Subject: take-out robots for our moulding machines

We mould water heater lids in our own plants, and our own fitters keep the machines running. Operators still reach in for the lid and the sprue. We need take-out robots that stand on the fixed platen and reach into the open mould from above: 300 a year.

The lid is 395 mm across. It stands upright on the moving half, 750 to 850 mm from the fixed platen's face. The sprue, 6 to 10 mm thick, hangs 160 to 260 mm from that face and has to be drawn out 100 mm. Both are on the machine's axis, 300 to 450 mm under the platen's top, depending on the machine. Tool and lid weigh 3 kg together. The lids go flat onto a conveyor 1,100 mm beside the axis, two abreast, 420 mm apart along the machine, with the spots set at the panel. We can adjust the conveyor's height. The sprue is dropped separately. Please keep the mould open for no more than 3 s.

The platen's top has four M16 threads, 250 mm across the machine by 150 mm along it, centred over the axis and 125 mm behind the platen's face. Our tools fit a 60 mm square face with four M6 on a 40 mm square. There is 2,000 mm of headroom over the platen. The robot may be 2,400 mm long across the machine and weigh 260 kg. We have 220 V single phase for 1 kW, and air at 0.6 MPa. Signals follow EUROMAP 67.

The air is warm, with plastic dust and oil mist. If power or air fails, nothing that is raised may sink into the mould. Our fitters must be able to change wearing parts at the machine, with hand tools and parts from a dealer.

A general machine builder with a small assembly crew will make them. He takes on no casting or moulding tools for this number.

# The design

## What the mould asks for

Lid and sprue are 490 to 690 mm apart along the machine and go to different places. The lid must also turn from upright to flat. The heaviest cases are:

- **Lifting:** 3 kg, with the arm's own mass, out of the mould.
- **Stripping:** the sprue is pulled sideways at the end of a long arm.
- **Overhang:** about 88 kg moves out over the conveyor, some 1.3 m from the platen's bolts. That is 88 × 9.81 × 1.3 = 1.1 kNm, or 2.2 kN a bolt over the 250 mm pitch, plus the shares of the frame and of the arms' reach along the machine.

## Layout

| Choice | Taken | Alternative, and why it loses |
|---|---|---|
| Lid and sprue | An arm for each | One arm must go down twice. Two more strokes of about 0.7 s on an estimated 2.4 s break the 3 s limit |
| Vertical stroke | Two-stage arm, doubled by a belt | For a sprue 450 mm down, a one-piece arm needs 1,004 mm of stroke. Raised, it stands 830 + 131 + 1,004 = 1,965 mm high, and its cable loop passes 2,000 |
| Vertical drive | Air cylinders | Two more servos, with drives and brakes, cost more, and each arm needs only two end positions |
| Lid's crosswise drive | Servo | A cylinder between stops can't take its spots from the panel |
| Sprue's crosswise drive | Air cylinder | A servo would add power for two fixed end positions |

A steel beam carries the carriage, and the carriage carries a crosswise arm. Both vertical arms run on the same two rails of that arm. This saves a second arm, but the slides can meet. With the sprue's plane near 260 mm and its arm drawn out, the lid's cups can come in no nearer than 711 mm from the platen. A lid at 750 mm leaves them 39 mm to go down in. Over the conveyor the same setting leaves the lid's slide 435 mm of its 560 mm travel. A travel of 500 mm would leave 375 mm, 45 mm too little for the two spots.

The riser's foot has a toe that sets the robot 90 mm off the machine's axis, so the traverse has travel on both sides of the sprue.

## Servo axes

Each 400 W motor gives 1.27 Nm. Through a 10:1 reducer and a 32-tooth pulley of 5 mm pitch that is 1.27 × 10 × 0.9 / 0.0255 = 449 N, three times that at peak, and 0.8 m/s. Moving 88 kg at 5 m/s² takes 440 N; friction and the rotor come on top, and briefly draw on the peak.

From full speed the peak force stops the carriage in 21 mm, and the limit switches trip 25 mm before the dampers. The 4 mm between leave switch, controller and drive 5 ms to react, which has to be tested. A crash with the drive cut brings ½ × 88 × 0.8² = 28 J to a 30 J damper. This decides the crosswise arm's material: in steel of the same section it would be about 19 kg heavier, and the crash 34 J.

The reducer's shaft takes 1,500 N. The two belt strands together must hold at least the peak, 1,347 N, so belt tension has to be set with a gauge.

With both vertical arms fully out, about 520 Nm hang on the crosswise arm's joint. Two 10 mm dowels 136 mm apart take this in shear, 3.8 kN each or 49 MPa. Eight M8 clamp the joint.

## Vertical arms

The column is the middle stage. One strand of a toothed belt round it is clamped to the slide and the other to the lower stage, so the tool moves twice as far as the cylinder: 900 mm for the lid, 1,080 mm for the sprue.

I estimate 7 kg for the column with its rod, and 8 kg for stage, wrist and load. Lifting takes (7 + 2 × 8) × 9.81 = 226 N. The 40 mm cylinder pulls 517 N at 0.49 MPa.

At the lower stop the shock absorber takes ½ × (7 + 4 × 8) × 0.8² + 842 N × 0.03 m = 38 J of its 44. The stop slides 200 mm along the cheek, which is 400 mm at the tool.

A spring drives a pin under a catch when air fails with the arm up. Closed-centre valves hold an arm that is lower down only until the trapped air leaks.

## Wrist and gripper

A 32 mm cylinder turns the tool through 90° on a crank. Its lever is 20 mm at both ends of the swing, so it gives at least 339 N × 0.02 m = 6.8 Nm. With the load's centre 100 mm from the pivot, 3 kg need 2.9 Nm.

The sprue is held by a toggle that gives an estimated 39 N a jaw on 10 mm. Friction alone won't strip a stuck sprue with that, so the jaws have hard teeth cut both ways.

## Materials and processes at 300 a year

| Pieces | Material | Process, and what it asks of the shape |
|---|---|---|
| Riser, pedestal, beam | S235 | Cut plate and tube, welded; faces that mate are machined after welding |
| Crosswise arm, columns | 6063-T6 | Extruded, since a section's die is small; the rail seats are milled |
| Lower stages | 6063-T6 tube | Sawn and drilled; key holes in the back wall reach the screws |
| Slides, cheeks, lift brackets, wrist | 6061-T6 | Milled from plate or block, few set-ups |
| Cabinet, hood, covers | DC01 | Cut, folded, powder coated |
| Valve shelf, decks | 5052-H32 | Cut from plate or sheet; the decks are folded |
| Drive pulleys | 7075-T6 | Turned, grooves milled, hard anodised |
| Belt clamp plates | S235 | Cut or milled, zinc plated |
| Axles, catches, links, jaws | C45 | Turned, cut or milled; ramps and jaw tips hardened |

None of these needs a casting or moulding tool. Guides, motors, reducers, belts, bearings, cylinders, valves, switches and cable chains are bought. Bearings have to be ordered sealed, and guide blocks have wipers, against the dust.

## Cables and air

The cabinet hangs on the pedestal. Motor, encoder and bus cables rise from it through a duct into the traverse chain, and an air line joins them there. Valves, vacuum ejector and I/O board ride under the hood. A second chain serves the product slide, and one chain arches over each column into the hollow stage.

## Assembly and service

The frame is welded, machined, painted and bolted together first. Each vertical arm is built on the bench and run onto the rails from the tip, runner arm first. The arm's cap follows, with the clamp for the crosswise belt's outer end, then valves and covers.

Both servo belts are open lengths in screwed clamps and change in place. The doubling belts are endless: the lower stage has to come off first.

## Check against the brief

The changes named below are still missing from the model that follows, and all of them hold up its release. They also add weight. At 0.8 m/s the carriage's 30 J dampers stop no more than 2 × 30 / 0.8² = 94 kg, and the 11.5 J dampers of the lid's slide 36 kg. Both must be weighed with the changes in, and get larger dampers if they pass this.

| Target | Verdict |
|---|---|
| Lid at 750 to 850 mm | Met: cups reach 461 to 1,021 mm |
| Sprue at 160 to 260 mm, drawn 100 mm | Met: 143 to 293 mm in steps of 25; 125 mm |
| Hold on a 6 to 10 mm sprue | To be tested, with the dealer's gripper named below |
| Sprue dropped separately | Met: the jaws have a valve of their own |
| Axis 300 to 450 mm down | Met: both arms reach 265 to 525 mm |
| 3 kg | Met: 226 N of 517 N, on estimated masses |
| Conveyor at 1,100 mm | Met: 1,294 mm |
| Spots 420 mm apart | Met: with the sprue's arm set to 268 mm from the platen, the slides meet 125 mm into the lid's travel. The 560 − 125 = 435 mm left keep the spots clear of the switches that end the travel |
| Mould open 3 s | To be tested; estimate 2.4 s |
| Platen threads, tool face | Met: four 17.5 mm holes on 250 × 150 mm; 60 mm square with four M6 on 40 mm |
| Headroom 2,000 mm | Met: 1,755 mm |
| Length 2,400 mm | Met: 2,180 mm with the cable chain at its outermost |
| 260 kg | 229 kg estimated; to be weighed |
| 220 V, 1 kW; air | Power met, as long as the controller keeps to 5 m/s²: even at the 94 and 36 kg that the dampers allow, both servos together give (94 + 36) × 5 × 0.8 = 520 W. With an estimated 72% efficiency and the 24 V supply's full 120 W, that draws 520 / 0.72 + 120 = 842 W. Speeding up 94 kg takes 470 N, just over the rated 449 N; the full peak is needed only for braking. Air met, regulated to 0.49 MPa |
| EUROMAP 67 | Wired for; to be tested |
| Nothing raised sinks | Met for arms at the top, by the locks. Missed halfway down, where only trapped air holds an arm, and that leaks. Each lift cylinder needs a rod brake that springs shut without air or power and may catch a moving rod. To stop the arm as the shock absorber does, it must hold 38 J / 0.03 m = 1.3 kN; room for it has to be worked out. Missed too for what the arms carry: only trapped air holds the sprue, against a spring that opens the jaws, and only trapped vacuum holds the lid. The sprue needs a gripper that springs shut, the lid a catch under its edge, still to be worked out; both to be tested |
| Repair at the machine | Met for belts, cups, guides and all cylinders but the wrist's and the gripper's. Missed for jaws and toothed wheels, which no dealer stocks, and for the bearings and those two cylinders, which need a press. It needs a dealer's sprue gripper, wheels and rollers with bearings fitted, and wrist pins that slide out by hand; whether they fit in has to be worked out |
| Warm air, dust and oil mist | Missed: open slots in the cabinet and the hood let dust and mist in to drives and boards. The cabinet must be closed and the I/O board boxed in. Their heat has then to be worked out, for an air temperature that the customer has still to give, and the seals tested |

**Weak spots, of which I accept only the second:**

- The lower stage has no lock of its own. If a doubling belt breaks, the stage drops until the lower belt wheel catches it. The arm-up switch looks at the stage, so the machine won't read it as raised. The stage must hang on two belts, either able to hold it alone, on wider wheels; room for these has to be worked out.
- An air arm stops only at its ends. The lid is therefore let go at a height that follows the mould's setting, with the cups' lips 32 mm below the machine's axis, and the conveyor must be set to suit.

design.py (build123d, millimetres) builds the pieces and their assembly, and ends with product, the parts list, where each made piece names the folder of its shop programs. Its other words: bodies: what moves as one, the first standing still; joins: how the copies of a body hold; joints: a tree, each at 0 in the pose drawn; stops: copies that meet at the end of a range; loops: pins that close a linkage; couples: gears, screws, belts and cables; cables: drawn only; order: each copy with the way it comes from, and how far; show: about six seconds of the product at work; stands: false if it is held, hung or bolted down; mounted: what a wall, door or bench holds; edge: stands at a table's edge; part_of: the larger machine; yearly: how many are made in a year; spec: the ratings, loads, sizes and flows of such a product; drives: what moves each axis; tools: tool points with their payload; tolerances: datums, sizes and fits that matter, by piece. Part 1 of 5:

FILE: design.py
"""Top-entry take-out robot for an injection moulding machine, with a product arm and a runner arm.

x runs along the crosswise arm toward the beam, y along the beam toward the pedestal, z up from the platen.
The pieces of one link are built about that link's datum; turned and standard parts about their own axis.
"""

import math
from collections import defaultdict
from functools import cache
from typing import NamedTuple

from build123d import *


WAYS = {"+X": (1, 0, 0), "-X": (-1, 0, 0), "+Y": (0, 1, 0), "-Y": (0, -1, 0), "+Z": (0, 0, 1), "-Z": (0, 0, -1)}
CUT = Mode.SUBTRACT
UP = (Align.CENTER, Align.CENTER, Align.MIN)
DOWN = (Align.CENTER, Align.CENTER, Align.MAX)

# Metric screws by their diameter
PITCH = {3: 0.5, 4: 0.7, 5: 0.8, 6: 1, 8: 1.25, 10: 1.5, 12: 1.75}
CLEARANCE = {3: 3.4, 4: 4.5, 5: 5.5, 6: 6.6, 8: 9, 10: 11, 12: 13.5, 16: 17.5}
COUNTERBORE = {4: 8, 5: 10, 6: 11, 8: 15, 12: 20}
CAP_HEAD = {3: (5.5, 2.5), 4: (7, 3), 5: (8.5, 4), 6: (10, 5), 8: (13, 6), 12: (18, 10)}  # head, key
BUTTON_HEAD = {3: (5.7, 2), 4: (7.6, 2.5), 5: (9.5, 3), 6: (10.5, 4), 8: (14, 5)}
FINE = 1.5  # pitch of cylinder noses, shock absorbers and glands
LEAD_IN = 0.5
EDGE = 0.3  # broken off the cut edges that a hand meets
PRESS = 0.02  # off the holes of pins; the pins are m6, and so are tight in the inner rings too
SEAT_FIT = 0.01  # on a bearing's seat where its inner ring turns
SEAT_PRESS, SEAT_BAND = 0.018, 0.007  # off it where the outer ring turns, plus or minus: the middle of N7, ISO 286


class Screws(NamedTuple):
    """Like screws of one joint: the side their heads are on, and where each head bears."""

    name: str
    size: str
    way: str
    seats: list

    @property
    def d(self):
        return int(self.size.split("M")[1].split("x")[0])

    @property
    def length(self):
        return int(self.size.split("x")[1])


def grid(xs, ys, zs):
    """Every point with these coordinates; each is one number or several."""
    xs, ys, zs = (v if isinstance(v, (tuple, list)) else [v] for v in (xs, ys, zs))
    return [(x, y, z) for x in xs for y in ys for z in zs]


def both(half, *middles):
    """Two places, one on each side of every middle."""
    return tuple(m + side * half for m in middles or [0] for side in (-1, 1))


def datum(origin, z, x=None):
    return Location(Plane(origin=origin, z_dir=WAYS.get(z, z), x_dir=WAYS.get(x)))


# ---------------------------------------------------------------- strokes
MOULD_Y, MOULD_Z = -90, -400  # the machine's axis, with the sprue and the moulding's middle on it
TRAVERSE = (-1150, 250)  # from buffer to buffer: from past the mould to the beam's free end
PRODUCT_CROSSWISE, OVERRUN = 560, 15  # between the limit switches, and from each to its buffer; the drive stops in 9
RUNNER_CROSSWISE = 125
LIFTS = (450, 540)  # of the columns, product and runner; the belts double them to 900 and 1080
STOP_SETTING = 200  # the lower stops shorten them by up to this: both arms reach any axis from 265 to 525 under the platen's top
FLIP = 90
JAW_SWING = 10
LOCK_STROKE = 8
SPARE_STROKE = 10  # of a cylinder, so that its axis ends on the stops


# ---------------------------------------------------------------- linear guides (HG series)
class Guide(NamedTuple):
    width: float
    height: float
    hole: float
    bore: float
    seat: float  # of the rail's screws, over its base
    block: tuple  # length, width, underside, top
    holes: tuple  # of the block: along, across
    thread: tuple  # of the block: diameter, depth


GUIDE_20 = Guide(20, 17.5, 6, 9.5, 9, (77.5, 44, 4.6, 30), (36, 32), (5, 6))
GUIDE_15 = Guide(15, 15, 4.5, 7.5, 9.7, (61.4, 34, 4.3, 28), (26, 26), (4, 5))
RAIL_PITCH = 60
RAIL_END = 20
TRAVERSE_HOLES, CROSS_HOLES, LIFT_HOLES, STAGE_HOLES = 31, 19, 14, 13
SHOULDER = 3  # beside a size 20 rail; it is milled with the seat, and the rail is pushed against it


def rail_length(count):
    return 2 * RAIL_END + (count - 1) * RAIL_PITCH


def rail_holes(start, count):
    return [start + RAIL_END + k * RAIL_PITCH for k in range(count)]


# ---------------------------------------------------------------- belt drive, the same on both servo axes
# Datum: the pulley's axis on the motor plate; +y toward the belt's straight run, +z away from the motor.
MOTOR_PLATE_T = 12
MOTOR_SQUARE = 60  # 60 mm servo flange: pilot 50, bolt circle 70, shaft 14
MOTOR_PILOT = 50
MOTOR_BOLTS = both(24.75)
MOTOR_SHAFT = 14
REDUCER_BACK = -82
MOTOR_BACK = -210
REDUCTION = 10
BELT_PITCH, PULLEY_TEETH, PULLEY_D = 5, 32, 49.8
GROOVE_W, GROOVE_DEPTH, TOOTH_R = 3.3, 2.16, 0.4  # HTD 5M, ISO 13050
PULLEY_Z = (4, 33)
KEY_W, KEYWAY_TO = 5, 9.3  # DIN 6885 for a 14 mm shaft
WASHER_D, WASHER_T = 24, 3.04
BELT_W, BELT_T = 25, 2  # the belts are drawn as their backing, without teeth
BELT_Z = 19
BELT_BACK = 60
BELT_SLACK = 0.6
WRAP_R = PULLEY_D / 2 + BELT_SLACK


class Roller(NamedTuple):
    """A flanged roller on two ball bearings and a hollow axle; z = 0 is the face that it stands on."""

    d: float
    flange: float
    tread: tuple
    span: tuple
    bearing: tuple  # outside, width, inner ring's outside
    stack: tuple  # the bearings and their spacer
    pilot: float


AXLE_D, AXLE_BORE = 12, 8.5
SPACER_D, AXLE_WASHER_T = 15.5, 3  # spacers and washers touch only the inner rings
IDLER = Roller(60, 64, (6, 32), (3.5, 33.5), (28, 8, 17.1), (5, 33), 2)  # the least that steel cord allows on the belt's back
WHEEL = Roller(PULLEY_D, 56, (5.5, 17.5), (2.5, 19), (24, 6, 15.8), (4, 17), 0)
WHEEL_HUB, WHEEL_FLANGE_T = 29, 1.52
AXLE_SOLE = (28, 2)  # of a belt wheel's axle; it bridges the take-up slot
WHEEL_FLANGE_SCREWS = Screws("Wheel flange screw", "ISO7380 M3x6", "+Z", [tuple(Vector(18, 0, WHEEL.tread[1] + WHEEL_FLANGE_T).rotate(Axis.Z, a)) for a in (0, 120, 240)])
IDLER_X = both(WRAP_R + BELT_T + IDLER.d / 2)
IDLER_Y = BELT_BACK - IDLER.d / 2
IDLER_SCREWS = Screws("Idler screw", "ISO7380 M8x50", "+Z", grid(IDLER_X, IDLER_Y, IDLER.stack[1] + AXLE_WASHER_T))
REDUCER_SCREWS = Screws("Reducer screw", "ISO4762 M5x16", "+Z", grid(MOTOR_BOLTS, MOTOR_BOLTS, -6))
MOTOR_SCREWS = Screws("Motor screw", "ISO4762 M5x16", "-Z", grid(MOTOR_BOLTS, MOTOR_BOLTS, REDUCER_BACK - 7))
HUB_SCREW = Screws("Hub screw", "ISO4762 M4x12", "-Y", grid(11.5, -3.5, REDUCER_BACK + 14))
PULLEY_SCREW = Screws("Pulley screw", "ISO4762 M5x16", "+Z", grid(0, 0, PULLEY_Z[1] + WASHER_T))

# Belt ends. Datum: the middle of the clamped belt, on the piece under it; +x toward the tension stud.
BELT_CLAMP = (34, 50, 4.76)
CLAMPED_TEETH, TOOTH_SLOT = 6, (3.4, 2.2)  # width, depth
ANCHOR_X, ANCHOR_HEEL = (-17, 44), (19, 6)  # the heel behind the belt's end: x, height
ANCHOR_GAP = 25
STUD_Z, STUD_IN, STUD_LENGTH = -3, 18, 80  # studs of class 8.8, nearly in line with the belt
STUD_NUT = 6.8
BELT_CLAMP_SCREWS = Screws("Belt clamp screw", "ISO10642 M5x16", "+Z", grid(both(2 * BELT_PITCH), both(18), BELT_T + BELT_CLAMP[2]))

# ---------------------------------------------------------------- riser, pedestal and beam
# Datum: the platen's face under the middle of the pedestal's foot.
FLANGE = (230, 315)
FLANGE_T = 15.5
FLANGE_WINDOW = (70, 240)
RISER_TOP = 200
RISER_TUBE = (101.6, 304.8)
TUBE_WALL, TUBE_R = 4.76, 9.5
RIB_T, RIB_REACH = 12.7, 88
FOOT_Z = RISER_TOP + FLANGE_T
FOOT_TOP = FOOT_Z + FLANGE_T
PLATEN_HOLES = grid(both(75), both(125, MOULD_Y), FLANGE_T)  # for the platen's four M16 bolts on 250 x 150
RISER_TOE = MOULD_Y - 155
FOOT_BOLTS = Screws("Foot bolt", "ISO4762 M12x35", "+Z", grid(both(100), (-140, 0, 140), FOOT_TOP))

RAIL_Z = 710
RAIL_X = both(62)
RAIL_START = -1625
PAD_X, PAD_H = (-11, 14.4), 9.2  # about the rail's middle
BEAM_W, BEAM_H = 177.8, 101.6
BEAM_Y = (-1750, 290)
BEAM_TOP = RAIL_Z - PAD_H
BEAM_BOTTOM = BEAM_TOP - BEAM_H
BEAM_END_T = 6.35
END_TAB = (64, 750)  # width, top

PEDESTAL_HALF = 63.5
PEDESTAL_T = 4.76
TOP_T = 12.5
TOP_Z = BEAM_BOTTOM - TOP_T
HEEL, NAPE = (152, FOOT_TOP), (97, TOP_Z)
THROAT, THROAT_R = (-153, 320), 45
BELLY_SLOPE = 0.16
NOSE_Y, NOSE_R, NOSE_WALL = -1189, 55, -1135
TOP_Y = (NOSE_Y, NAPE[0])  # the top is flush with the sides all round
BEAM_STATIONS = (0, -380, -760)
BEAM_BOLT_X = both(35)
BEAM_BOLTS = Screws("Beam bolt", "ISO4762 M12x20", "+Z", grid(BEAM_BOLT_X, BEAM_STATIONS, BEAM_BOTTOM + TUBE_WALL))
NOSE_BOLTS = Screws("Nose bolt", "ISO4762 M12x30", "+Z", grid(BEAM_BOLT_X, -1165, BEAM_BOTTOM + TUBE_WALL))
BEAM_DOWELS = grid(0, BEAM_STATIONS[::2], TOP_Z)
DOWEL_SLOT = (4, 10.05)  # the second dowel has play along the beam: between centres, width
TRAVERSE_RAIL_SCREWS = Screws("Traverse rail screw", "ISO4762 M5x16", "+Z", grid(RAIL_X, rail_holes(RAIL_START, TRAVERSE_HOLES), RAIL_Z + GUIDE_20.seat))

TRAY_T, TRAY_Z, TRAY_EDGE = 1.9, 590, 235
TRAY_Y = (-1705, -310)
TRAY_SCREWS = Screws("Tray screw", "ISO7380 M4x8", "+X", grid(BEAM_W / 2 + TRAY_T, (-1660, -1340, -1020, -700, -380), 618))
DUCT, DUCT_D = (172, -365), 70  # the cables' way from the cabinet into the tray

SIGN_X, SIGN_Y, SIGN_BOTTOM = 78, (-1606, -1294), 388
SIGN_T, SIGN_BORDER, SIGN_HEAD, PANEL_T = 4.76, 14, 25, 3
SIGN_SCREWS = Screws("Sign screw", "ISO7380 M4x10", "-Z", grid(SIGN_X - 30, (SIGN_Y[0] + 30, SIGN_Y[1] - 30), BEAM_BOTTOM - SIGN_T))
PANEL_SCREWS = Screws("Sign panel screw", "ISO7380 M3x8", "+X", grid(SIGN_X + PANEL_T, (SIGN_Y[0] + SIGN_BORDER / 2, SIGN_Y[1] - SIGN_BORDER / 2), (410, 565)))
REGULATOR = Pos(-50, 240, BEAM_BOTTOM)
REGULATOR_SCREWS = Screws("Regulator screw", "ISO4762 M4x10", "-Z", grid(0, both(38), -4))

# ---------------------------------------------------------------- cabinet
CABINET_X, CABINET_Y, CABINET_Z = (PEDESTAL_HALF, 260), (-775, -320), (335, 585)
SHEET_T = 1.52
DOOR_STRIP = (3.04, 19)
MOUNT_GAP, MOUNT_T = 8, 4.76
STUD_D, PANEL_STUD, EARTH_STUD = 5, 25, 16  # self-clinching studs, pressed into the bare sheet and masked from the powder
MOUNT_X = CABINET_X[0] + SHEET_T + MOUNT_GAP + MOUNT_T
MOUNT_Y, MOUNT_Z = (-765, -332), (358, 562)
CABINET_SCREWS = Screws("Cabinet screw", "ISO4762 M6x10", "+X", grid(CABINET_X[0] + SHEET_T, (-690, -405), (450, 520)))
PANEL_STUDS = grid(CABINET_X[0], (-752, -344), (400, 548))
EARTH_WASHER_T = 0.6
DOOR_SCREWS = Screws("Door screw", "ISO7380 M3x6", "+X", grid(CABINET_X[1] + SHEET_T, (sum(CABINET_Y) / 2, *both(197.5, sum(CABINET_Y) / 2)), (CABINET_Z[0] + 12, CABINET_Z[1] - 12)))
GLANDS = grid((135, 170, 205), CABINET_Y[1], 365)  # pendant, machine, mains
EARTH_SCREW = Screws("Earth screw", "ISO7380 M4x6", "+X", grid(MOUNT_X, -741, 440))
ROOF_EARTH, DOOR_EARTH = (MOUNT_X + 24, -732, CABINET_Z[1]), (CABINET_X[1] + SHEET_T, -741, 520)
STOP_BUTTON, MAIN_SWITCH = grid(CABINET_X[1] + SHEET_T, -690, (410, 500))
HINGE_D, HINGE_HALF, HINGE_LEAF, HINGE_PIN = 10, 30, (16, 3), (6, 18)
HINGE_AT = grid(CABINET_X[1] + SHEET_T, CABINET_Y[0] - HINGE_D / 2, both(75, sum(CABINET_Z) / 2))
PANEL_HOLE = 22.3  # 22 mm control devices, IEC 60947-5-1
VENT_Z = range(440, 551, 18)
AMPLIFIER_Y, AMPLIFIER_Z = (-380, -428), 460
AMPLIFIER_SCREWS = Screws("Amplifier screw", "ISO4762 M4x8", "+X", grid(MOUNT_X + 3, AMPLIFIER_Y, both(91, AMPLIFIER_Z)))
DIN_Y, DIN_Z = (-748, -460), 512  # top-hat rail 35 x 7.5, EN 60715
DIN_SCREWS = Screws("Top-hat rail screw", "ISO7380 M4x6", "+X", grid(MOUNT_X + 1, (DIN_Y[0] + 20, DIN_Y[1] - 20), DIN_Z))
SWITCHGEAR = {  # y; width, height, depth
    "Breaker": (-484, 36, 85, 72),
    "Mains filter": (-526, 45, 75, 55),
    "Contactor": (-573, 45, 77, 86),
    "Safety relay": (-609, 22.5, 95, 110),
    "Gate relay": (-632, 22.5, 95, 110),
    "Power supply": (-674, 55, 95, 112),
    "Terminal block": (-724, 42, 55, 48),
}
BOARD = (130, 90, 1.6)
BOARD_HOLES = grid((-60, 0, 60), both(40), 0)
BOARD_GAP = 8
PLUGS = [  # where the leads come on the controller, relay and I/O boards
    {"supply": (-42, 34), "bus": (28, 34), "traverse drive": (56, 15), "crosswise drive": (56, -15), "pendant": (28, -34), "stop circuit": (-29.25, -34), "relays": (-56, -4)},
    {"controller": (56, -4), "machine": (28, -33), "stop circuit": (32, -20)},
    {
        "lamp": (-44, 34), "vacuum": (-29, 34), "outer limit": (-14, 34), "home": (14, 34), "inner limit": (29, 34), "runner up": (44, 34),
        "bus": (-30, -34), "runner crosswise": (24, -34), "grip": (42, -34), "valves": (57, 15), "product arm": (56, -16),
    },
]
BOARD_SCREWS = Screws("Board screw", "ISO4762 M3x6", "+Z", [(x, y, BOARD[2]) for x, y, _ in BOARD_HOLES])

# ---------------------------------------------------------------- carriage and crosswise arm
# Datum: over the beam's middle, on the crosswise arm's face, half way between its rails.
ARM_Y, ARM_Z = -1050, 830
CARRIAGE = Pos(0, ARM_Y, ARM_Z)
PLATE_X, PLATE_Y = (-95, 235), (-296, 115)
PLATE_BOTTOM = RAIL_Z + GUIDE_20.block[3] - ARM_Z
PLATE_TOP = PLATE_BOTTOM + 20
CARRIAGE_BLOCK_Y = (-245, 45)
CARRIAGE_SCREWS = Screws("Carriage screw", "ISO4762 M5x16", "+Z", grid(both(GUIDE_20.holes[1] / 2, *RAIL_X), both(GUIDE_20.holes[0] / 2, *CARRIAGE_BLOCK_Y), PLATE_BOTTOM + 11))
DRIVE_Y, DRIVE_Z = -146, -38
TRAVERSE_DRIVE = datum((BELT_Z, DRIVE_Y, DRIVE_Z), "-X", "+Y")
TRAVERSE_BELT_Z = ARM_Z + DRIVE_Z - BELT_BACK - BELT_T
BELT_WINDOW = ((-24, 36), both(93, DRIVE_Y))
EAR_H, EAR_REACH = 20, 115
EAR_SCREWS = Screws("Motor plate screw", "ISO4762 M6x35", "+Z", grid(BELT_Z + MOTOR_PLATE_T / 2, both(105, DRIVE_Y), PLATE_TOP + EAR_H))
SWITCH_X = 35
TRAVERSE_SWITCHES = [(-SWITCH_X + 4, -275), (-SWITCH_X + 4, -40), (SWITCH_X - 4, -275)]  # outer limit, inner limit, home
OUTSIDE = (-130, TRAVERSE[1] + 20)  # here the arms are clear of the machine, and the home switch is over its long flag
FLAG_AT = (TRAVERSE[1], TRAVERSE[0], sum(OUTSIDE) / 2)
FLAG, SWITCH_GAP = (6.35, 50, 32), 2  # the limits trip 25 mm before the buffers; the drive stops in 21
LUG_X, LUG_FOOT, LUG_T, LUG_TOP = 33, 45, 12.7, 766
BUFFER, CROSS_BUFFER = (28, 26), (22, 19)
BUFFER_Z = ARM_Z + PLATE_BOTTOM + 10

ARM_X, ARM_DEPTH, ARM_HALF = (-1270, 130), 50, 65
ARM_WALLS = (10, 4, 5)  # front, back, top and bottom
ARM_BOSS = (38, 36)  # y and z where the screw bosses of the back wall begin
CROSS_RAIL_Z = both(47)
CROSS_RAIL_START = -1265
CROSS_RAIL_SCREWS = Screws("Cross rail screw", "ISO4762 M5x20", "-Y", grid(rail_holes(CROSS_RAIL_START, CROSS_HOLES), -GUIDE_20.seat, CROSS_RAIL_Z))
BRACKET_X, BRACKET_WALL, BRACKET_FOOT, BRACKET_RIB = (-90, 130), 20, 15, 15
ARM_SCREWS = Screws("Arm screw", "ISO4762 M8x35", "+Y", grid((-55, -5, 45, 95), ARM_DEPTH + BRACKET_WALL, both(46)))
BRACKET_SCREWS = Screws("Arm bracket screw", "ISO4762 M8x35", "+Z", grid((-30, 20, 70), (82, 102), PLATE_TOP + BRACKET_FOOT))
BRACKET_DOWELS = grid((-58, 98), 97, PLATE_TOP - 12)
ARM_DOWEL_IN = 10
ARM_DOWELS = [(x, ARM_DEPTH, z) for x, z in zip((-30, 70), both(46))]  # the arm hangs on them; they take its moment in shear
CAP_LENGTH, CAP_Y, CAP_TOP, CAP_WALL = 44, (-3, 58), 64, 8
CAP_NOSE = (10, 36)  # how far the corners are set back, half the flat's height
CAP_SCREWS = Screws("Arm cap screw", "ISO4762 M5x40", "-X", grid(ARM_X[0] - 28, 44, both(49)) + grid(ARM_X[0] - 28, 5, 0))
CROSS_BELT_Y, CROSS_BELT_Z = 33, -73
CROSS_ANCHOR_X = -224
TENSION_X, TENSION_T = CROSS_ANCHOR_X + ANCHOR_X[1] + ANCHOR_GAP, 20
TENSION_FLANGE, TENSION_FLANGE_Z = 26, (-64, -35)  # along the arm's back, over the anchor
TENSION_SCREWS = Screws("Tension bracket screw", "ISO4762 M6x30", "+Y", grid([TENSION_X + TENSION_T / 2 - x for x in (0, TENSION_FLANGE)], ARM_DEPTH + 16, (-55, -42)))

HOOD_BOTTOM, HOOD_EAVE, HOOD_TOP, HOOD_R = -85, 72, 182, 6
HOOD_SLOPE = HOOD_TOP - HOOD_EAVE
HOOD_SCREW_Z = -78
HOOD_FRONT_SCREWS = Screws("Hood front screw", "ISO7380 M4x10", "-X", grid(PLATE_X[0] - SHEET_T, (-272, -150, 95), HOOD_SCREW_Z))
HOOD_BACK_SCREWS = Screws("Hood back screw", "ISO7380 M4x10", "+X", grid(PLATE_X[1] + SHEET_T, (-272, -150, 95), HOOD_SCREW_Z))
HOOD_OPENING = (-32, ARM_DEPTH + 14), 98  # for the crosswise arm and its lines: y, top
VACUUM_SWITCH = (-58, PLATE_Y[0] - SHEET_T, 20)
LAMP_RISE = 48
LAMP = datum((-55, PLATE_Y[0] - SHEET_T + LAMP_RISE, HOOD_EAVE + LAMP_RISE), (0, -1, 1), "+X")
SHELF_X, SHELF_Y, SHELF_T, POST_H = (-80, 210), (-210, -50), 6.35, 95
SHELF_Z = PLATE_TOP + POST_H + SHELF_T
SHELF_SCREWS = Screws("Shelf screw", "ISO4762 M5x12", "+Z", grid((-65, 105), (-200, -62), SHELF_Z))
MANIFOLD = Pos(28, -100, SHELF_Z)
VALVES, VALVE_PITCH = 7, 19  # runner crosswise, runner vertical, grip, both locks, wrist, product vertical, vacuum
LOCK_VALVE, PLUGGED = 3, ((2, 0), (3, 1))  # valve, port
TWO_COILS = [k for k in range(VALVES) if k != LOCK_VALVE]  # 5/3, closed centre: without current each shuts its air in, and its axis stands
MANIFOLD_INLET = (66, -38, 12)
MANIFOLD_SCREWS = Screws("Manifold screw", "ISO4762 M4x30", "+Z", grid(both(74), both(18), 25))
DUMP_VALVE = MANIFOLD * Pos(MANIFOLD_INLET[0], -76, 0)
DUMP_PORTS = grid(0, both(26), MANIFOLD_INLET[2])
DUMP_SCREWS = Screws("Dump valve screw", "ISO4762 M4x30", "+Z", [(-7, -13, 25), (7, 13, 25)])
EJECTOR = Pos(0, -195, SHELF_Z)
EJECTOR_PORTS = (-11, 0, 11)  # to the switch, from the valve that blows the moulding off, to the tool
EJECTOR_SCREWS = Screws("Ejector screw", "ISO4762 M4x30", "+Z", grid(both(22), 0, 25))
BOARD_PLACES = [  # controller, relay, I/O
    datum((MOUNT_X + BOARD_GAP, -526, 408), "+X", "+Y"),
    datum((MOUNT_X + BOARD_GAP, -666, 408), "+X", "+Y"),
    datum((157, -140, SHELF_Z + BOARD_GAP), "+Z", "+Y"),
]

# ---------------------------------------------------------------- slides, the same for both arms
# Datum: as the carriage's, but in the middle of the column.
SLIDE_AT = (-488, -272)  # product, runner
SLIDES = [CARRIAGE * Pos(x, 0, 0) for x in SLIDE_AT]
SLIDE_BACK = -GUIDE_20.block[3]
SLIDE_FRONT = SLIDE_BACK - 15
SLIDE_X, SLIDE_TOP, SLIDE_BOTTOMS = (-65, 108), 110, (-183, -116)
COLUMN_HALF, COLUMN_Y = 34, (-180, -154.5)
SEAT_W, SEAT_DEPTH = 16, 1.5  # the milled groove in which a size 15 rail lies, against one flank
CHEEK_X = (COLUMN_HALF + GUIDE_15.block[3], COLUMN_HALF + GUIDE_15.block[3] + 15)
CHEEK_MID = sum(CHEEK_X) / 2
CHEEK_FRONT, CHEEK_Z = -188, (-110, 135)
TONGUE_Y, TONGUE_R = (-120, -72), 8  # the cheek's upright, along which the lower stop is set
SLIDE_BLOCK_X = (-26, CHEEK_MID)
SLIDE_SCREWS = Screws("Slide screw", "ISO4762 M5x12", "-Y", grid(both(GUIDE_20.holes[0] / 2, *SLIDE_BLOCK_X), SLIDE_BACK - 7, both(GUIDE_20.holes[1] / 2, *CROSS_RAIL_Z)))
CHEEK_SCREWS = Screws("Cheek screw", "ISO4762 M8x25", "+Y", grid(CHEEK_MID, SLIDE_BACK - 9, (-95, 0, 80)))
CHEEK_DOWELS = grid(CHEEK_MID, SLIDE_FRONT - 10, CROSS_RAIL_Z)
LIFT_RAIL_Y = -168
LIFT_BLOCK_Z = (-40, 100)
LIFT_BLOCK_SCREWS = Screws("Lift block screw", "ISO4762 M4x12", "+X", grid(CHEEK_X[0] + 7.5, both(GUIDE_15.holes[1] / 2, LIFT_RAIL_Y), both(GUIDE_15.holes[0] / 2, *LIFT_BLOCK_Z)))
CYLINDER_AT, CYLINDER_NOSE, CYLINDER_NOSE_LENGTH = (103, -140), 30, 28
CYLINDER_NUT = (36, 6)  # flats, height; under the bracket it locks the cylinder with its ports turned outward
CYLINDER_TOPS = (640, 680)
LIFT_BRACKET = ((CHEEK_X[1], 126), (-169, -72), (-92, -72))
LIFT_BRACKET_SCREWS = Screws("Lift bracket screw", "ISO4762 M6x60", "+X", grid(LIFT_BRACKET[0][1], (-162, -118, -79), sum(LIFT_BRACKET[2]) / 2))
ABSORBER_D, ABSORBER_LENGTH = 20, 150
UP_ABSORBER, DOWN_ABSORBER = (101, -97), (51, -137)
HOLDER_H, HOLDER_BACK, HOLDER_LIP, HOLDER_PLAY = 40, 44, 6, 0.1  # the holder's z = 0 is its middle
HOLDER_LOWEST = CHEEK_Z[1] + TONGUE_R + HOLDER_H / 2
HOLDER_CLAMP_T, HOLDER_SCREW_GAP = 6.35, 20
HOLDER_SCREWS = Screws("Holder screw", "ISO4762 M8x35", "+X", grid(CHEEK_X[1] + HOLDER_CLAMP_T, sum(TONGUE_Y) / 2, both(HOLDER_SCREW_GAP / 2)))  # they hold 4.5 kN; the blow is 1.3
LOCK_X, LOCK_Z, LOCK_ELBOW = 94, -100, 20
UP_SWITCH_X, UP_SWITCH_Z, UP_SWITCH_FACE = 22, -90, -48.5  # it looks at the lower stage, so that a broken belt doesn't read as arm up
LEAD_WAY, LEAD_HOLE = (UP_SWITCH_X, -21.5), 14  # down behind the product slide, between its guide blocks
CATCH_Y, CATCH_HEAD, CATCH_NECK, CATCH_Z = -60, 20, 10, (-105.5, -95.5, -72)  # z: the groove, and the top
CATCH_RAMP = 6  # wider than the pin reaches under the head
DECK_T, DECK_R, DECK_UPRIGHT = 3.04, 4, 232
DECK_TOP = SLIDE_TOP + DECK_T
DECK_SCREWS = Screws("Deck screw", "ISO4762 M5x12", "+Z", grid((-52, -10, 32), (SLIDE_BACK + SLIDE_FRONT) / 2, DECK_TOP))

# Product slide only
MOTOR_PLATE_Y = CROSS_BELT_Y + BELT_Z
CROSS_DRIVE_X, CROSS_DRIVE_Z = 26, CROSS_BELT_Z - BELT_BACK
CROSS_DRIVE = datum((CROSS_DRIVE_X, MOTOR_PLATE_Y, CROSS_DRIVE_Z), "-Y", "+X")
MOTOR_PLATE_TOP = -20
SPACER_W, SPACER_Z = 26, (-181, -137)
SPACER_X = (SLIDE_X[0] + SPACER_W / 2, SLIDE_X[1] - SPACER_W / 2)
SPACER_FRONT_SCREWS = Screws("Spacer front screw", "ISO4762 M6x20", "-Y", grid(SPACER_X, SLIDE_BACK - 8, both(13, sum(SPACER_Z) / 2)))
SPACER_BACK_SCREWS = Screws("Spacer back screw", "ISO4762 M6x25", "+Y", grid(SPACER_X, MOTOR_PLATE_Y + MOTOR_PLATE_T, both(13, sum(SPACER_Z) / 2)))
BUFFER_BLOCK = (40, 24, 40)
CROSS_BUFFER_AT = (ARM_DEPTH + 12, -32)
CROSS_RANGE = (-OVERRUN, PRODUCT_CROSSWISE + OVERRUN)
BUFFER_BLOCK_X = [SLIDE_AT[0] + edge - end + side for edge, end, side in zip(SLIDE_X, CROSS_RANGE[::-1], both(CROSS_BUFFER[1] + BUFFER_BLOCK[0] / 2))]
BUFFER_BLOCK_SCREWS = Screws("Buffer block screw", "ISO4762 M6x35", "+Y", grid(both(10), ARM_DEPTH + BUFFER_BLOCK[1], -50))
BETWEEN_BLOCKS = 24  # half the height of what passes between the guide blocks
BAR_X, BAR_BACK = (-205, -20), -3.5
BAR_SCREWS = Screws("Switch bar screw", "ISO4762 M6x20", "-Y", grid((-52, -32), SLIDE_BACK - 8, 0))
BAR_SWITCH_X, BAR_SWITCH_Z, BAR_CHANNEL = -165, both(8), (32, 10)  # z: outer and inner limit
SWITCH_HEAD, SWITCH_H = -18, 9  # a flat switch's sensing face, from its middle and over its base
NOTCH_X, NOTCH_Z = 54, SLIDE_TOP - SWITCH_H - 1  # for the third switch, which sees the runner slide's finger
FLAT_SWITCHES = [datum((BAR_SWITCH_X, BAR_BACK - BAR_CHANNEL[1], z), "+Y", "+X") for z in BAR_SWITCH_Z] + [datum((84, (SLIDE_BACK + SLIDE_FRONT) / 2, NOTCH_Z), "+Z", "-X")]
FLAT_SWITCH_SCREWS = Screws("Flat switch screw", "ISO4762 M3x10", "+Z", grid(both(8), 0, 4))
CROSS_FLAG = (34, 10, 2.28)  # it holds its switch made until the buffer is pressed home
FLAG_X = both(PRODUCT_CROSSWISE / 2 + CROSS_FLAG[0] / 2 + 1, SLIDE_AT[0] + BAR_SWITCH_X + SWITCH_HEAD - PRODUCT_CROSSWISE / 2)
CROSS_FLAGS = [datum((x, 0, z), "-Y", "+X") for x, z in zip(FLAG_X, BAR_SWITCH_Z)]
FLAG_SCREWS = Screws("Flag screw", "ISO10642 M3x10", "+Z", grid(both(10), 0, CROSS_FLAG[2]))
COVER_FRONT, COVER_EDGE, COVER_TAIL, COVER_RETURN = -250, -10, 85, -171
COVER_Z, COVER_FRONT_Z, TAIL_TOP = (-190, 109), (-168, 80), -77
COVER_R, COVER_TAPER = 22, -160
COVER_SCREWS = Screws("Cover screw", "ISO7380 M4x10", "-X", grid(SLIDE_X[0] - SHEET_T, (SLIDE_BACK + SLIDE_FRONT) / 2, both(85)) + [(SLIDE_X[0] - SHEET_T, *p) for p in ((0, -162), (24, -143))])
COVER_RETURN_SCREWS = Screws("Cover return screw", "ISO7380 M4x10", "+X", grid(CHEEK_X[1] + SHEET_T, -179, (-95, 30)))
JUNCTION = ((-135, -72), (-25, 55), (DECK_TOP, 182))
JUNCTION_SCREWS = Screws("Junction box screw", "ISO4762 M4x8", "-Z", grid((-123, -84), (-12, 30), SLIDE_TOP))

# Runner slide only
ROD_AT, STOP_AT = (-14.5, 12), (-14.5, -13)  # y, z
ROD_LUG_X = (SLIDE_X[1] - 15, SLIDE_X[1])
ROD_EYE_T, ROD_EYE_Z = 12, 2.5  # the lug's thinner top; the rod has play in it, and a nut on each side that is tightened where it runs free
ROD_LUG_SCREWS = Screws("Rod lug screw", "ISO4762 M5x20", "-Y", grid(sum(ROD_LUG_X) / 2, SLIDE_BACK - 9, (-14, 0)))
NOSE_BRACKET_X, OUT_STOP_X, STOP_FRONT = (-147, -133), (-365, -345), -28
CROSS_CYLINDER_NUT, CROSS_PORT_LEAN = (24, 6), 25  # flats, height; it locks the cylinder with its ports leaning forward, past the upper rail
NOSE_BRACKET_SCREWS = Screws("Nose bracket screw", "ISO4762 M4x40", "-Y", grid(sum(NOSE_BRACKET_X) / 2, STOP_FRONT, both(29)))
OUT_STOP_SCREWS = Screws("Out stop screw", "ISO4762 M5x35", "-Y", grid(sum(OUT_STOP_X) / 2, STOP_FRONT + 6, (2, 16)))
SMALL_NOSE, SMALL_ABSORBER_D, SMALL_ABSORBER_LENGTH = 20, 14, 75
RUNNER_SETTINGS = range(0, -151, -25)  # nose bracket and out stop are moved along the arm together, to the mould's runner plane
SLIDE_BUFFER = (SLIDE_X[0], (SLIDE_BACK + SLIDE_FRONT) / 2, 84)  # between the two slides
FINGER = (44, 13)  # on the deck; it trips the product slide's third switch before the buffer is met

# ---------------------------------------------------------------- columns and lower stages
# Datum: as the slide's, but at the column's lower end.
COLUMN_AT = (-210, -115)
COLUMNS = [slide * Pos(0, 0, z) for slide, z in zip(SLIDES, COLUMN_AT)]
COLUMN_LENGTH = 900
COLUMN_BORE = (both(25), (-176, -162.5))
LIP_T, LIP_EDGE = 3, -138
COLUMN_CAP_T, COLUMN_FOOT_T = 9.53, 12
LIFT_RAIL_START, STAGE_RAIL_START = 30, 65
STAGE_SEAT = COLUMN_Y[1] - SEAT_DEPTH
STAGE_X = 4
PORT_X, PORT_Y = both(29.5), (-174, -160)
LIFT_RAIL_SCREWS = Screws("Lift rail screw", "ISO4762 M4x16", "+X", grid(COLUMN_HALF + GUIDE_15.seat, LIFT_RAIL_Y, rail_holes(LIFT_RAIL_START, LIFT_HOLES)))
STAGE_RAIL_SCREWS = Screws("Stage rail screw", "ISO4762 M4x16", "+Y", grid(STAGE_X, STAGE_SEAT + GUIDE_15.seat, rail_holes(STAGE_RAIL_START, STAGE_HOLES)))
# Four screws in its corners clamp each end of the column with 22 MPa; the absorbers' blows take 12 off at most.
COLUMN_FOOT_SCREWS = Screws("Column foot screw", "ISO4762 M5x30", "-Z", grid(PORT_X, PORT_Y, -COLUMN_FOOT_T))
COLUMN_CAP_SCREWS = Screws("Column cap screw", "ISO4762 M5x25", "+Z", grid(PORT_X, PORT_Y, COLUMN_LENGTH + COLUMN_CAP_T))
WHEEL_Z, TAKE_UP = (30, 865), 8
WHEEL_SCREWS = Screws("Wheel screw", "ISO7380 M8x40", "+Y", grid(STAGE_X, COLUMN_Y[1] + WHEEL.stack[1] + AXLE_WASHER_T, WHEEL_Z))
JACK_SCREWS = Screws("Jack screw", "ISO4762 M5x35", "+Z", grid(both(13, STAGE_X), sum(COLUMN_BORE[1]) / 2, COLUMN_LENGTH + COLUMN_CAP_T))
TENSION_BLOCK_Z = (-10, 22)
LIFT_BELT_W, LIFT_BELT_Y = 10, COLUMN_Y[1] + sum(WHEEL.tread) / 2
STRANDS = (STAGE_X - WHEEL.d / 2, STAGE_X + WHEEL.d / 2 + 2 * BELT_SLACK)  # the belt's inside: moving and fixed strand
STRIKER_D, STRIKER_LENGTH = 16, 20
ROD_ENDS = ((12, 1.25, 24), (10, 1.25, 22))  # of round cylinders, bore 40 and 32 (ISO 4395): thread, pitch, length
ROD_NUTS = ((18, 6), (16, 5))  # flats, height; one on each side of the foot, tightened where the rod runs free
STRIKER_SCREW = Screws("Striker screw", "ISO4762 M6x20", "+Z", grid(*DOWN_ABSORBER, COLUMN_LENGTH + COLUMN_CAP_T))
CLAMP_HALF, CLAMP_PLATE_T, CLAMP_FRONT = 25, 4.76, COLUMN_Y[1] + 1
FIXED_CLAMP_Z, MOVING_CLAMP_Z = 30, 720
CLAMP_SCREWS = Screws("Strand clamp screw", "ISO7380 M3x12", "-X", grid(-BELT_T - CLAMP_PLATE_T, both(7, LIFT_BELT_Y), both(20)))  # about the strand's face
FIXED_CLAMP_SCREWS = Screws("Fixed clamp screw", "ISO4762 M5x20", "+X", grid(CHEEK_X[1] - 6, -142, both(8, FIXED_CLAMP_Z)))
STAGE_FRONT = STAGE_SEAT + GUIDE_15.block[3]
STAGE_TUBES = ((63.5, 63.5), (50.8, 38.1))
STAGE_WALL = 3.175
STAGE_Z = (-10, 860)
STAGE_BLOCK_Z = ((590, 790), (650, 790))
STAGE_SCREWS = [Screws("Stage screw", "ISO4762 M4x8", "+Y", grid(both(GUIDE_15.holes[1] / 2, STAGE_X), STAGE_FRONT + STAGE_WALL, both(GUIDE_15.holes[0] / 2, *zs))) for zs in STAGE_BLOCK_Z]
MOVING_CLAMP_SCREWS = Screws("Moving clamp screw", "ISO4762 M4x12", "+Y", grid(STRANDS[0] + 7, STAGE_FRONT + STAGE_WALL, both(5, MOVING_CLAMP_Z)))
STAGE_ENDS = [Pos(STAGE_X, STAGE_FRONT + depth / 2, STAGE_Z[0]) for _, depth in STAGE_TUBES]
TARGETS = [(UP_SWITCH_X, STAGE_FRONT + depth, UP_SWITCH_Z - z) for (_, depth), z in zip(STAGE_TUBES, COLUMN_AT)]  # steel posts for the arm-up switches
TARGET_D, TARGET_H = 5, (15, 40)


# ---------------------------------------------------------------- cable chains
class Chain(NamedTuple):
    """Datum: the bend's centre; the legs run along +x, at z = -radius and z = +radius."""

    width: float
    height: float
    pitch: float
    radius: float
    legs: tuple


CHAIN_WALL, CHAIN_BAR, CHAIN_PAD, PAD_T = 4, 2.5, 36, 4
TRAVERSE_CHAIN = Chain(75, 28, 42, (ARM_Z + PLATE_TOP - TRAY_Z - TRAY_T) / 2, (1210, 324))
CROSS_CHAIN = Chain(56, 28, 24, (JUNCTION[2][1] - ARM_HALF) / 2, (492, 349))
CROSS_CHAIN_JOINT = 300
LIFT_CHAINS = (Chain(40, 25, 44, 62, (170, 675)), Chain(40, 25, 44, 62, (60, 660)))
CHAIN_FRONTS = (-97, -122)
CHAIN_INSET = 30  # from the stage's side to the chain's middle
CHAIN_X = [STAGE_X + width / 2 - CHAIN_INSET for width, _ in STAGE_TUBES]
CHAIN_END = 30  # over the stage's top
TRAVERSE_CHAIN_AT = datum((DUCT[0], -1630, TRAY_Z + TRAY_T + TRAVERSE_CHAIN.height / 2 + TRAVERSE_CHAIN.radius), "+Z", "+Y")
CROSS_CHAIN_AT = Pos(-912, 36, ARM_HALF + CROSS_CHAIN.height / 2 + CROSS_CHAIN.radius)
LIFT_CHAIN_AT = [  # about the slides
    datum((x, front + c.height / 2 + c.radius, z + STAGE_Z[1] + CHAIN_END + c.legs[0]), "+Y", "-Z")
    for c, x, front, z in zip(LIFT_CHAINS, CHAIN_X, CHAIN_FRONTS, COLUMN_AT)
]
BRACKET_T, BRACKET_HEIGHTS, NUT_PLATE_T = 3.04, (165, 110), 6.35
CHAIN_BRACKETS = [Pos(STAGE_X + width / 2, front, STAGE_Z[1]) for (width, _), front in zip(STAGE_TUBES, CHAIN_FRONTS)]
CHAIN_BRACKET_SCREWS = Screws("Chain bracket screw", "ISO7380 M5x12", "+X", grid(BRACKET_T, 17, (-12, -32)))


def chain_screws(name, size, way, chain, leg, z):
    """The two screws in the end link of a chain's leg, about the chain's datum."""
    return Screws(name, size, way, grid(chain.legs[leg] - CHAIN_PAD / 2, both(round(chain.width / 6)), z))


def outer(chain):
    return chain.radius + chain.height / 2


def inner(chain):
    return chain.radius - chain.height / 2


TRAY_CHAIN_SCREWS = chain_screws("Tray chain screw", "ISO7380 M4x10", "+Z", TRAVERSE_CHAIN, 0, -outer(TRAVERSE_CHAIN) + PAD_T)
CARRIAGE_CHAIN_SCREWS = chain_screws("Carriage chain screw", "ISO7380 M4x12", "+Z", TRAVERSE_CHAIN, 1, inner(TRAVERSE_CHAIN) + PAD_T)
ARM_CHAIN_SCREWS = chain_screws("Arm chain screw", "ISO7380 M4x10", "+Z", CROSS_CHAIN, 0, -outer(CROSS_CHAIN) + PAD_T)
JUNCTION_CHAIN_SCREWS = chain_screws("Junction chain screw", "ISO7380 M4x8", "+Z", CROSS_CHAIN, 1, inner(CROSS_CHAIN) + PAD_T)
ARM_NAMES = ("Product", "Runner")
DECK_CHAIN_SCREWS = [chain_screws(f"{arm} deck chain screw", "ISO7380 M4x8", "+Z", c, 1, outer(c) + DECK_T) for arm, c in zip(ARM_NAMES, LIFT_CHAINS)]
END_LINK_SCREWS = Screws("End link screw", "ISO7380 M4x8", "-Y", grid(both(round(LIFT_CHAINS[0].width / 6), -CHAIN_INSET), -BRACKET_T, CHAIN_END + CHAIN_PAD / 2))

# ---------------------------------------------------------------- wrist and tool
# Datum: the middle of the product stage's lower end.
WRIST = COLUMNS[0] * STAGE_ENDS[0]
SPIGOT_H, SPIGOT_PLAY, SPIGOT_SCREW_Z = 30, 0.15, 15
WRIST_GAP, WRIST_PLATE_T = 22, 8  # half the room between the plates
HEAD_FLANGE, HEAD_BOTTOM, HOSE_SLOT = 6, -50, (-6, 24)
WRIST_X = (-50, 24)
PIVOT, PIVOT_D, PIVOT_R = (-30, -335), 12, 20
CRANK = 20  # along and above the pivot: a crank of 28 mm
REAR_PIN, PIN_D, EYE_W = (PIVOT[0] + CRANK, -85), 10, 14
WINDOW_Z, WINDOW = -215, (56, 28)
BRIDGE = (14, 14)
BRIDGES = [(PIVOT[0] - 26, PIVOT[1] + 37), (PIVOT[0] + 48, PIVOT[1] + 3)]  # their shock absorbers end the flip at 90 and at 0 degrees
WIDE_BRIDGE_SCREWS = (12, 24)  # from the first absorber, which stands outside the plates
STOP_TIPS = (PIVOT[1] + 16, PIVOT[1] - 18)
WRIST_ABSORBER = (8, 1, 45)  # thread, pitch, length
PLATE_FACE = WRIST_GAP + WRIST_PLATE_T
HEAD_SCREWS = [Screws(f"Wrist head screw {side}", "ISO7380 M5x12", way, grid(WAYS[way][0] * STAGE_TUBES[0][0] / 2, both(20), SPIGOT_SCREW_Z)) for side, way in (("outer", "-X"), ("inner", "+X"))]
WRIST_SIDES = (("front", "-Y"), ("back", "+Y"))
WRIST_PLATE_SCREWS = [
    Screws(f"Wrist {side} screw", "ISO7380 M6x16", way, grid((-21, 12), WAYS[way][1] * PLATE_FACE, (-17, -39)) + grid(REAR_PIN[0], WAYS[way][1] * PLATE_FACE, REAR_PIN[1]))
    for side, way in WRIST_SIDES
]
BRIDGE_HOLES = [(BRIDGES[0][0] + x, BRIDGES[0][1]) for x in WIDE_BRIDGE_SCREWS] + BRIDGES[1:]
BRIDGE_SCREWS = [Screws(f"Bridge {side} screw", "ISO7380 M4x16", way, [(x, WAYS[way][1] * PLATE_FACE, z) for x, z in BRIDGE_HOLES]) for side, way in WRIST_SIDES]
# Datum: the pivot
FLIP_AT = Pos(PIVOT[0], 0, PIVOT[1])
FLIP_HALF, FLIP_R, FLIP_SOLE, FLIP_TAIL = 21, 16, -32, (70, -18)
TOOL_X, TOOL_SQUARE, TOOL_T = 40, 60, 8  # tool face 60 x 60, four M6 on a square of 40
TOOL_Z = FLIP_SOLE - TOOL_T
SPIDER_X, SPIDER_T, SPIDER_HUB, SPIDER_ARM, CUP_R = TOOL_X, 4.76, 60, 28, 135
SPIDER_Y = (STAGE_TUBES[1][1] - STAGE_TUBES[0][1]) / 2  # in line with the runner gripper
CUP_H = 27
CUPS = [(SPIDER_X + CUP_R * math.cos(math.radians(a)), SPIDER_Y + CUP_R * math.sin(math.radians(a)), TOOL_Z - SPIDER_T) for a in (45, 135, 225, 315)]
TOOL_PLATE_SCREWS = Screws("Tool plate screw", "ISO10642 M5x16", "-Z", grid(both(13, TOOL_X), 0, TOOL_Z))
SPIDER_SCREWS = Screws("Spider screw", "ISO4762 M6x12", "-Z", grid(both(20, TOOL_X), both(20), TOOL_Z - SPIDER_T))
SPLITTER = (SPIDER_X + 46, SPIDER_Y, TOOL_Z)
LID_D, LID_H = 395, 27

# ---------------------------------------------------------------- runner gripper
# Datum: the middle of the runner stage's lower end.
GRIPPER = COLUMNS[1] * STAGE_ENDS[1]
GRIPPER_STEM, GRIPPER_BOTTOM = (24, 42), -106
JAW_Y, JAW_Z, JAW_T, JAW_PIN = 15, -98, 8, 5
JAW_LENGTH, JAW_TAIL, TAIL_STEP = 65, (-2, 30), (-0.4, 24)  # the tail's pin about the jaw's: y, z; its rebate: x, z
JAW_SLOT = JAW_T + 0.2
CROSS_CUTS, CROSS_CUT_DEPTH, JAW_FACE = (-2.4, 0, 2.4), 0.9, 23  # vee grooves across the serrations: the teeth bite when the sprue is stripped
BITE_Z = JAW_Z - JAW_LENGTH + 12
LINK, LINK_W, LINK_X, LINK_PIN = 13.6, 8, (-3.95, -0.53), 4  # empty jaws meet well before the toggle's dead centre
CLEVIS_D, CLEVIS_TOP, JAM_NUT = 15, -8, 4


def toggle(opening):
    """With the jaws so many degrees open: z of the pin between the links, and the links' slope."""
    tail = Vector(0, *JAW_TAIL).rotate(Axis.X, opening) + Vector(0, JAW_Y, JAW_Z)
    slope = math.acos(tail.Y / LINK)
    return tail.Z + LINK * math.sin(slope), math.degrees(slope)


KNEE_Z, LINK_SLOPE = toggle(JAW_SWING)
GRIP_STROKE, LINK_SWING = KNEE_Z - toggle(0)[0], LINK_SLOPE - toggle(0)[1]
JAW_SLOT_TOP = KNEE_Z + LINK_W / 2 + 1
GRIPPER_SCREWS = [Screws(f"Gripper screw {side}", "ISO7380 M5x10", way, grid(WAYS[way][0] * STAGE_TUBES[1][0] / 2, 0, (7, 22))) for side, way in (("outer", "-X"), ("inner", "+X"))]


# ================================================================ features
def outline(corners, plane=Plane.XY):
    """A sketch through corners (a, b), or (a, b, radius) where one is rounded."""
    with BuildSketch(plane) as sketch:
        Polygon(*[c[:2] for c in corners], align=None)
        for a, b, radius in (c for c in corners if len(c) == 3):
            fillet(sketch.vertices().sort_by_distance((a, b, 0))[0], radius)
    return sketch.sketch


def rectangle(across, along, *radius):
    return [(a, b, *radius) for a, b in ((across[0], along[0]), (across[1], along[0]), (across[1], along[1]), (across[0], along[1]))]


def prism(corners, axis, span, mode=Mode.ADD):
    """An outline, in the other two coordinates, extruded along the axis from one end of span to the other."""
    plane = {"X": Plane.YZ.offset(span[0]), "Y": Plane.XZ.offset(-span[0]), "Z": Plane.XY.offset(span[0])}[axis]
    extrude(outline(corners, plane), span[1] - span[0], dir=WAYS["+" + axis], mode=mode)


def block(xs, ys, zs, mode=Mode.ADD):
    with Locations((sum(xs) / 2, sum(ys) / 2, sum(zs) / 2)):
        Box(abs(xs[1] - xs[0]), abs(ys[1] - ys[0]), abs(zs[1] - zs[0]), mode=mode)


def facing(points, way):
    return Locations(*[datum(p, way) for p in points])


def boss(points, way, d, height):
    with facing(points, way):
        Cylinder(d / 2, height, align=UP)


def bore(points, way, d, depth, lead_in=0):
    """Holes that are open toward way."""
    with facing(points, way):
        Cylinder(d / 2, depth, align=DOWN, mode=CUT)
        if lead_in:
            Cone(d / 2, d / 2 + lead_in, lead_in, align=DOWN, mode=CUT)


def turned(profile, mode=Mode.ADD):
    """A profile of (radius, z) revolved about z."""
    revolve(outline(profile, Plane.XZ), Axis.Z, mode=mode)

def tapped(points, way, d, depth):
    """Blind threads; the tap drill runs on past them."""
    bore(points, way, d, depth)
    bore(points, way, round(d - PITCH[d] + 0.001, 1), depth + 2 * PITCH[d])


def clearance(*joints, sink=0):
    """Holes for these screws to pass; sink: a counterbore that far out from the heads' seats."""
    for s in joints:
        bore(s.seats, s.way, CLEARANCE[s.d], s.length)
        with facing(s.seats, s.way):
            if sink:
                Cylinder(COUNTERBORE[s.d] / 2, sink, align=UP, mode=CUT)
            if s.size.startswith("ISO10642"):
                Cone(s.d / 2, 1.12 * s.d, 0.62 * s.d, align=DOWN, mode=CUT)


def thread(*joints, through=0):
    """Tapped holes for these screws: blind, or through a wall that ends within that distance of their tips."""
    for s in joints:
        if through:
            bore(s.seats, s.way, s.d, s.length + through)
        else:
            tapped(s.seats, s.way, s.d, s.length + 2 * PITCH[s.d])


def strip(path, t, *radii):
    """The section of sheet that is bent along path and lies to its left; one inner radius for all bends, or one for each."""
    points = [Vector(*p) for p in path]
    runs = [(b - a).normalized() for a, b in zip(points, points[1:])]
    near, far = [], []
    for k, p in enumerate(points):
        before, after = runs[max(k - 1, 0)], runs[min(k, len(runs) - 1)]
        q = p + Vector(0, 0, 1).cross(before + after) * (t / (1 + before.dot(after)))
        turn, r = before.cross(after).Z, radii[(k - 1) % len(radii)]
        rounding = ((r + t,), (r,)) if turn > 1e-6 else ((r,), (r + t,)) if turn < -1e-6 else ((), ())
        near.append((p.X, p.Y, *rounding[0]))
        far.append((q.X, q.Y, *rounding[1]))
    return near + far[::-1]


def break_edges(part, t, edge):
    """The cut edges of sheet or plate t thick, on both of its faces, but for round holes; edge is 0 for the blank as it is cut."""
    if edge:
        cut_faces = [face for face in part.faces() if 2 * face.area < t * sum(e.length for e in face.edges())]
        skin = {e for face in part.faces() if face not in cut_faces for e in face.edges()}
        chamfer([e for face in cut_faces for e in face.edges() if e in skin and not e.is_closed], edge)


def hexagon(flats, zs):
    prism([(flats / math.sqrt(3) * math.cos(k * math.pi / 3), flats / math.sqrt(3) * math.sin(k * math.pi / 3)) for k in range(6)], "Z", zs)


def octagon(size, corner):
    h, c = size / 2, size / 2 - corner
    return [(h, -c), (h, c), (c, h), (-c, h), (-h, c), (-h, -c), (-c, -h), (c, -h)]


def belly_z(y):
    return THROAT[1] + BELLY_SLOPE * (THROAT[0] - y)


# ================================================================ riser and pedestal
def flange(z, toe=-FLANGE[1] / 2):
    """A flange of the riser or the pedestal, with its window."""
    prism(rectangle(both(FLANGE[0] / 2), (toe, FLANGE[1] / 2), 5), "Z", (z, z + FLANGE_T))
    prism(rectangle(both(FLANGE_WINDOW[0] / 2), both(FLANGE_WINDOW[1] / 2), 20), "Z", (z, z + FLANGE_T), CUT)


def make_riser_foot(edge=EDGE):
    """Its toe sets the robot off the machine's axis, so that the traverse has working travel on both sides of the sprue."""
    with BuildPart() as part:
        flange(0, RISER_TOE)
        bore(PLATEN_HOLES, "+Z", CLEARANCE[16], FLANGE_T)
        break_edges(part, FLANGE_T, edge)
    return part.part


def make_riser_tube():
    with BuildPart() as part:
        with BuildSketch(Plane.XY.offset(FLANGE_T)):
            RectangleRounded(*RISER_TUBE, TUBE_R)
            RectangleRounded(RISER_TUBE[0] - 2 * TUBE_WALL, RISER_TUBE[1] - 2 * TUBE_WALL, TUBE_R - TUBE_WALL, mode=CUT)
        extrude(amount=RISER_TOP - FLANGE_T)
    return part.part


def make_riser_rib():
    with BuildPart() as part:
        prism(rectangle((RISER_TUBE[0] / 2, RIB_REACH), (FLANGE_T, RISER_TOP)), "Y", both(RIB_T / 2))
    return part.part


def make_riser_head(edge=EDGE):
    with BuildPart() as part:
        flange(RISER_TOP)
        thread(FOOT_BOLTS, through=2)
        break_edges(part, FLANGE_T, edge)
    return part.part


def make_pedestal_foot(edge=EDGE):
    with BuildPart() as part:
        flange(FOOT_Z)
        clearance(FOOT_BOLTS)
        break_edges(part, FLANGE_T, edge)
    return part.part


PEDESTAL_SIDE = [HEEL, NAPE, (NOSE_Y, TOP_Z), (NOSE_Y, belly_z(NOSE_Y), NOSE_R), (*THROAT, THROAT_R), (THROAT[0], FOOT_TOP)]
PEDESTAL_INSIDE = both(PEDESTAL_HALF - PEDESTAL_T)


def make_pedestal_side(edge=EDGE):
    with BuildPart() as part:
        prism(PEDESTAL_SIDE, "X", (-PEDESTAL_HALF, PEDESTAL_INSIDE[0]))
        break_edges(part, PEDESTAL_T, edge)
    return part.part


def make_pedestal_cabinet_side(edge=EDGE):
    with BuildPart() as part:
        prism(PEDESTAL_SIDE, "X", (PEDESTAL_INSIDE[1], PEDESTAL_HALF))
        thread(CABINET_SCREWS, through=1)
        break_edges(part, PEDESTAL_T, edge)
    return part.part


def make_pedestal_back():
    """Built flat; it leans between the sides, from the heel to the nape."""
    with BuildPart() as part:
        prism(rectangle(PEDESTAL_INSIDE, (0.8, math.dist(HEEL, NAPE))), "Z", (0, PEDESTAL_T))
    return part.part


def make_pedestal_belly():
    with BuildPart() as part:
        path = [(NOSE_WALL, TOP_Z), (NOSE_WALL, belly_z(NOSE_WALL)), THROAT, (THROAT[0], FOOT_TOP)]
        prism(strip(path, PEDESTAL_T, 6, THROAT_R), "X", PEDESTAL_INSIDE)
    return part.part


def make_pedestal_top(edge=EDGE):
    with BuildPart() as part:
        prism(rectangle(both(PEDESTAL_HALF), TOP_Y), "Z", (TOP_Z, BEAM_BOTTOM))
        for station in BEAM_STATIONS:  # windows between the bolts
            prism(rectangle(both(40), (station - 345, station - 35), 20), "Z", (TOP_Z, BEAM_BOTTOM), CUT)
        thread(BEAM_BOLTS, through=1)
        clearance(NOSE_BOLTS)
        bore([(x, y, BEAM_BOTTOM) for x, y, _ in BEAM_DOWELS], "+Z", 10 - PRESS, TOP_T)
        break_edges(part, TOP_T, edge)
    return part.part


# ================================================================ beam
def make_beam():
    with BuildPart() as part:
        with BuildSketch(Plane.XZ.offset(-BEAM_Y[1])), Locations((0, BEAM_BOTTOM + BEAM_H / 2)):
            RectangleRounded(BEAM_W, BEAM_H, TUBE_R)
            RectangleRounded(BEAM_W - 2 * TUBE_WALL, BEAM_H - 2 * TUBE_WALL, TUBE_R - TUBE_WALL, mode=CUT)
        extrude(amount=BEAM_Y[1] - BEAM_Y[0])
        clearance(BEAM_BOLTS, NOSE_BOLTS)
        key_holes = [(x, y, BEAM_TOP) for x, y, _ in BEAM_BOLTS.seats + NOSE_BOLTS.seats + BEAM_DOWELS]
        bore(key_holes, "+Z", COUNTERBORE[BEAM_BOLTS.d], TUBE_WALL, EDGE)  # through these the key reaches the bolts, and the dowels are watched
        bore(grid(*BEAM_DOWELS[0][:2], BEAM_BOTTOM), "-Z", 10.02, TUBE_WALL, LEAD_IN)
        with BuildSketch(Plane.XY.offset(BEAM_BOTTOM)), Locations(BEAM_DOWELS[1][:2]):
            SlotCenterToCenter(*DOWEL_SLOT, rotation=90)
        extrude(amount=TUBE_WALL, mode=CUT)
        thread(TRAY_SCREWS, SIGN_SCREWS, through=1)
        with Locations(REGULATOR):
            thread(REGULATOR_SCREWS, through=1)
    return part.part


PAD_Y = (RAIL_START, RAIL_START + rail_length(TRAVERSE_HOLES))


def make_rail_pad():
    with BuildPart() as part:
        block(PAD_X, PAD_Y, (BEAM_TOP, RAIL_Z))
        block((GUIDE_20.width / 2, PAD_X[1]), PAD_Y, (RAIL_Z, RAIL_Z + SHOULDER))
        bore(grid(0, rail_holes(RAIL_START, TRAVERSE_HOLES), RAIL_Z), "+Z", TRAVERSE_RAIL_SCREWS.d, PAD_H)
    return part.part


def make_beam_end():
    """Closes the beam; its tab takes the belt's tension stud."""
    half, tab, top = BEAM_W / 2, END_TAB[0] / 2, BEAM_TOP + 3
    with BuildPart() as part:
        corners = [(-half, BEAM_BOTTOM, 3), (half, BEAM_BOTTOM, 3), (half, top, 3), (tab, top, 3), (tab, END_TAB[1], 3), (-tab, END_TAB[1], 3), (-tab, top, 3), (-half, top, 3)]
        prism(corners, "Y", (0, BEAM_END_T))
        bore(grid(0, 0, TRAVERSE_BELT_Z + STUD_Z), "-Y", CLEARANCE[8], BEAM_END_T)
    return part.part
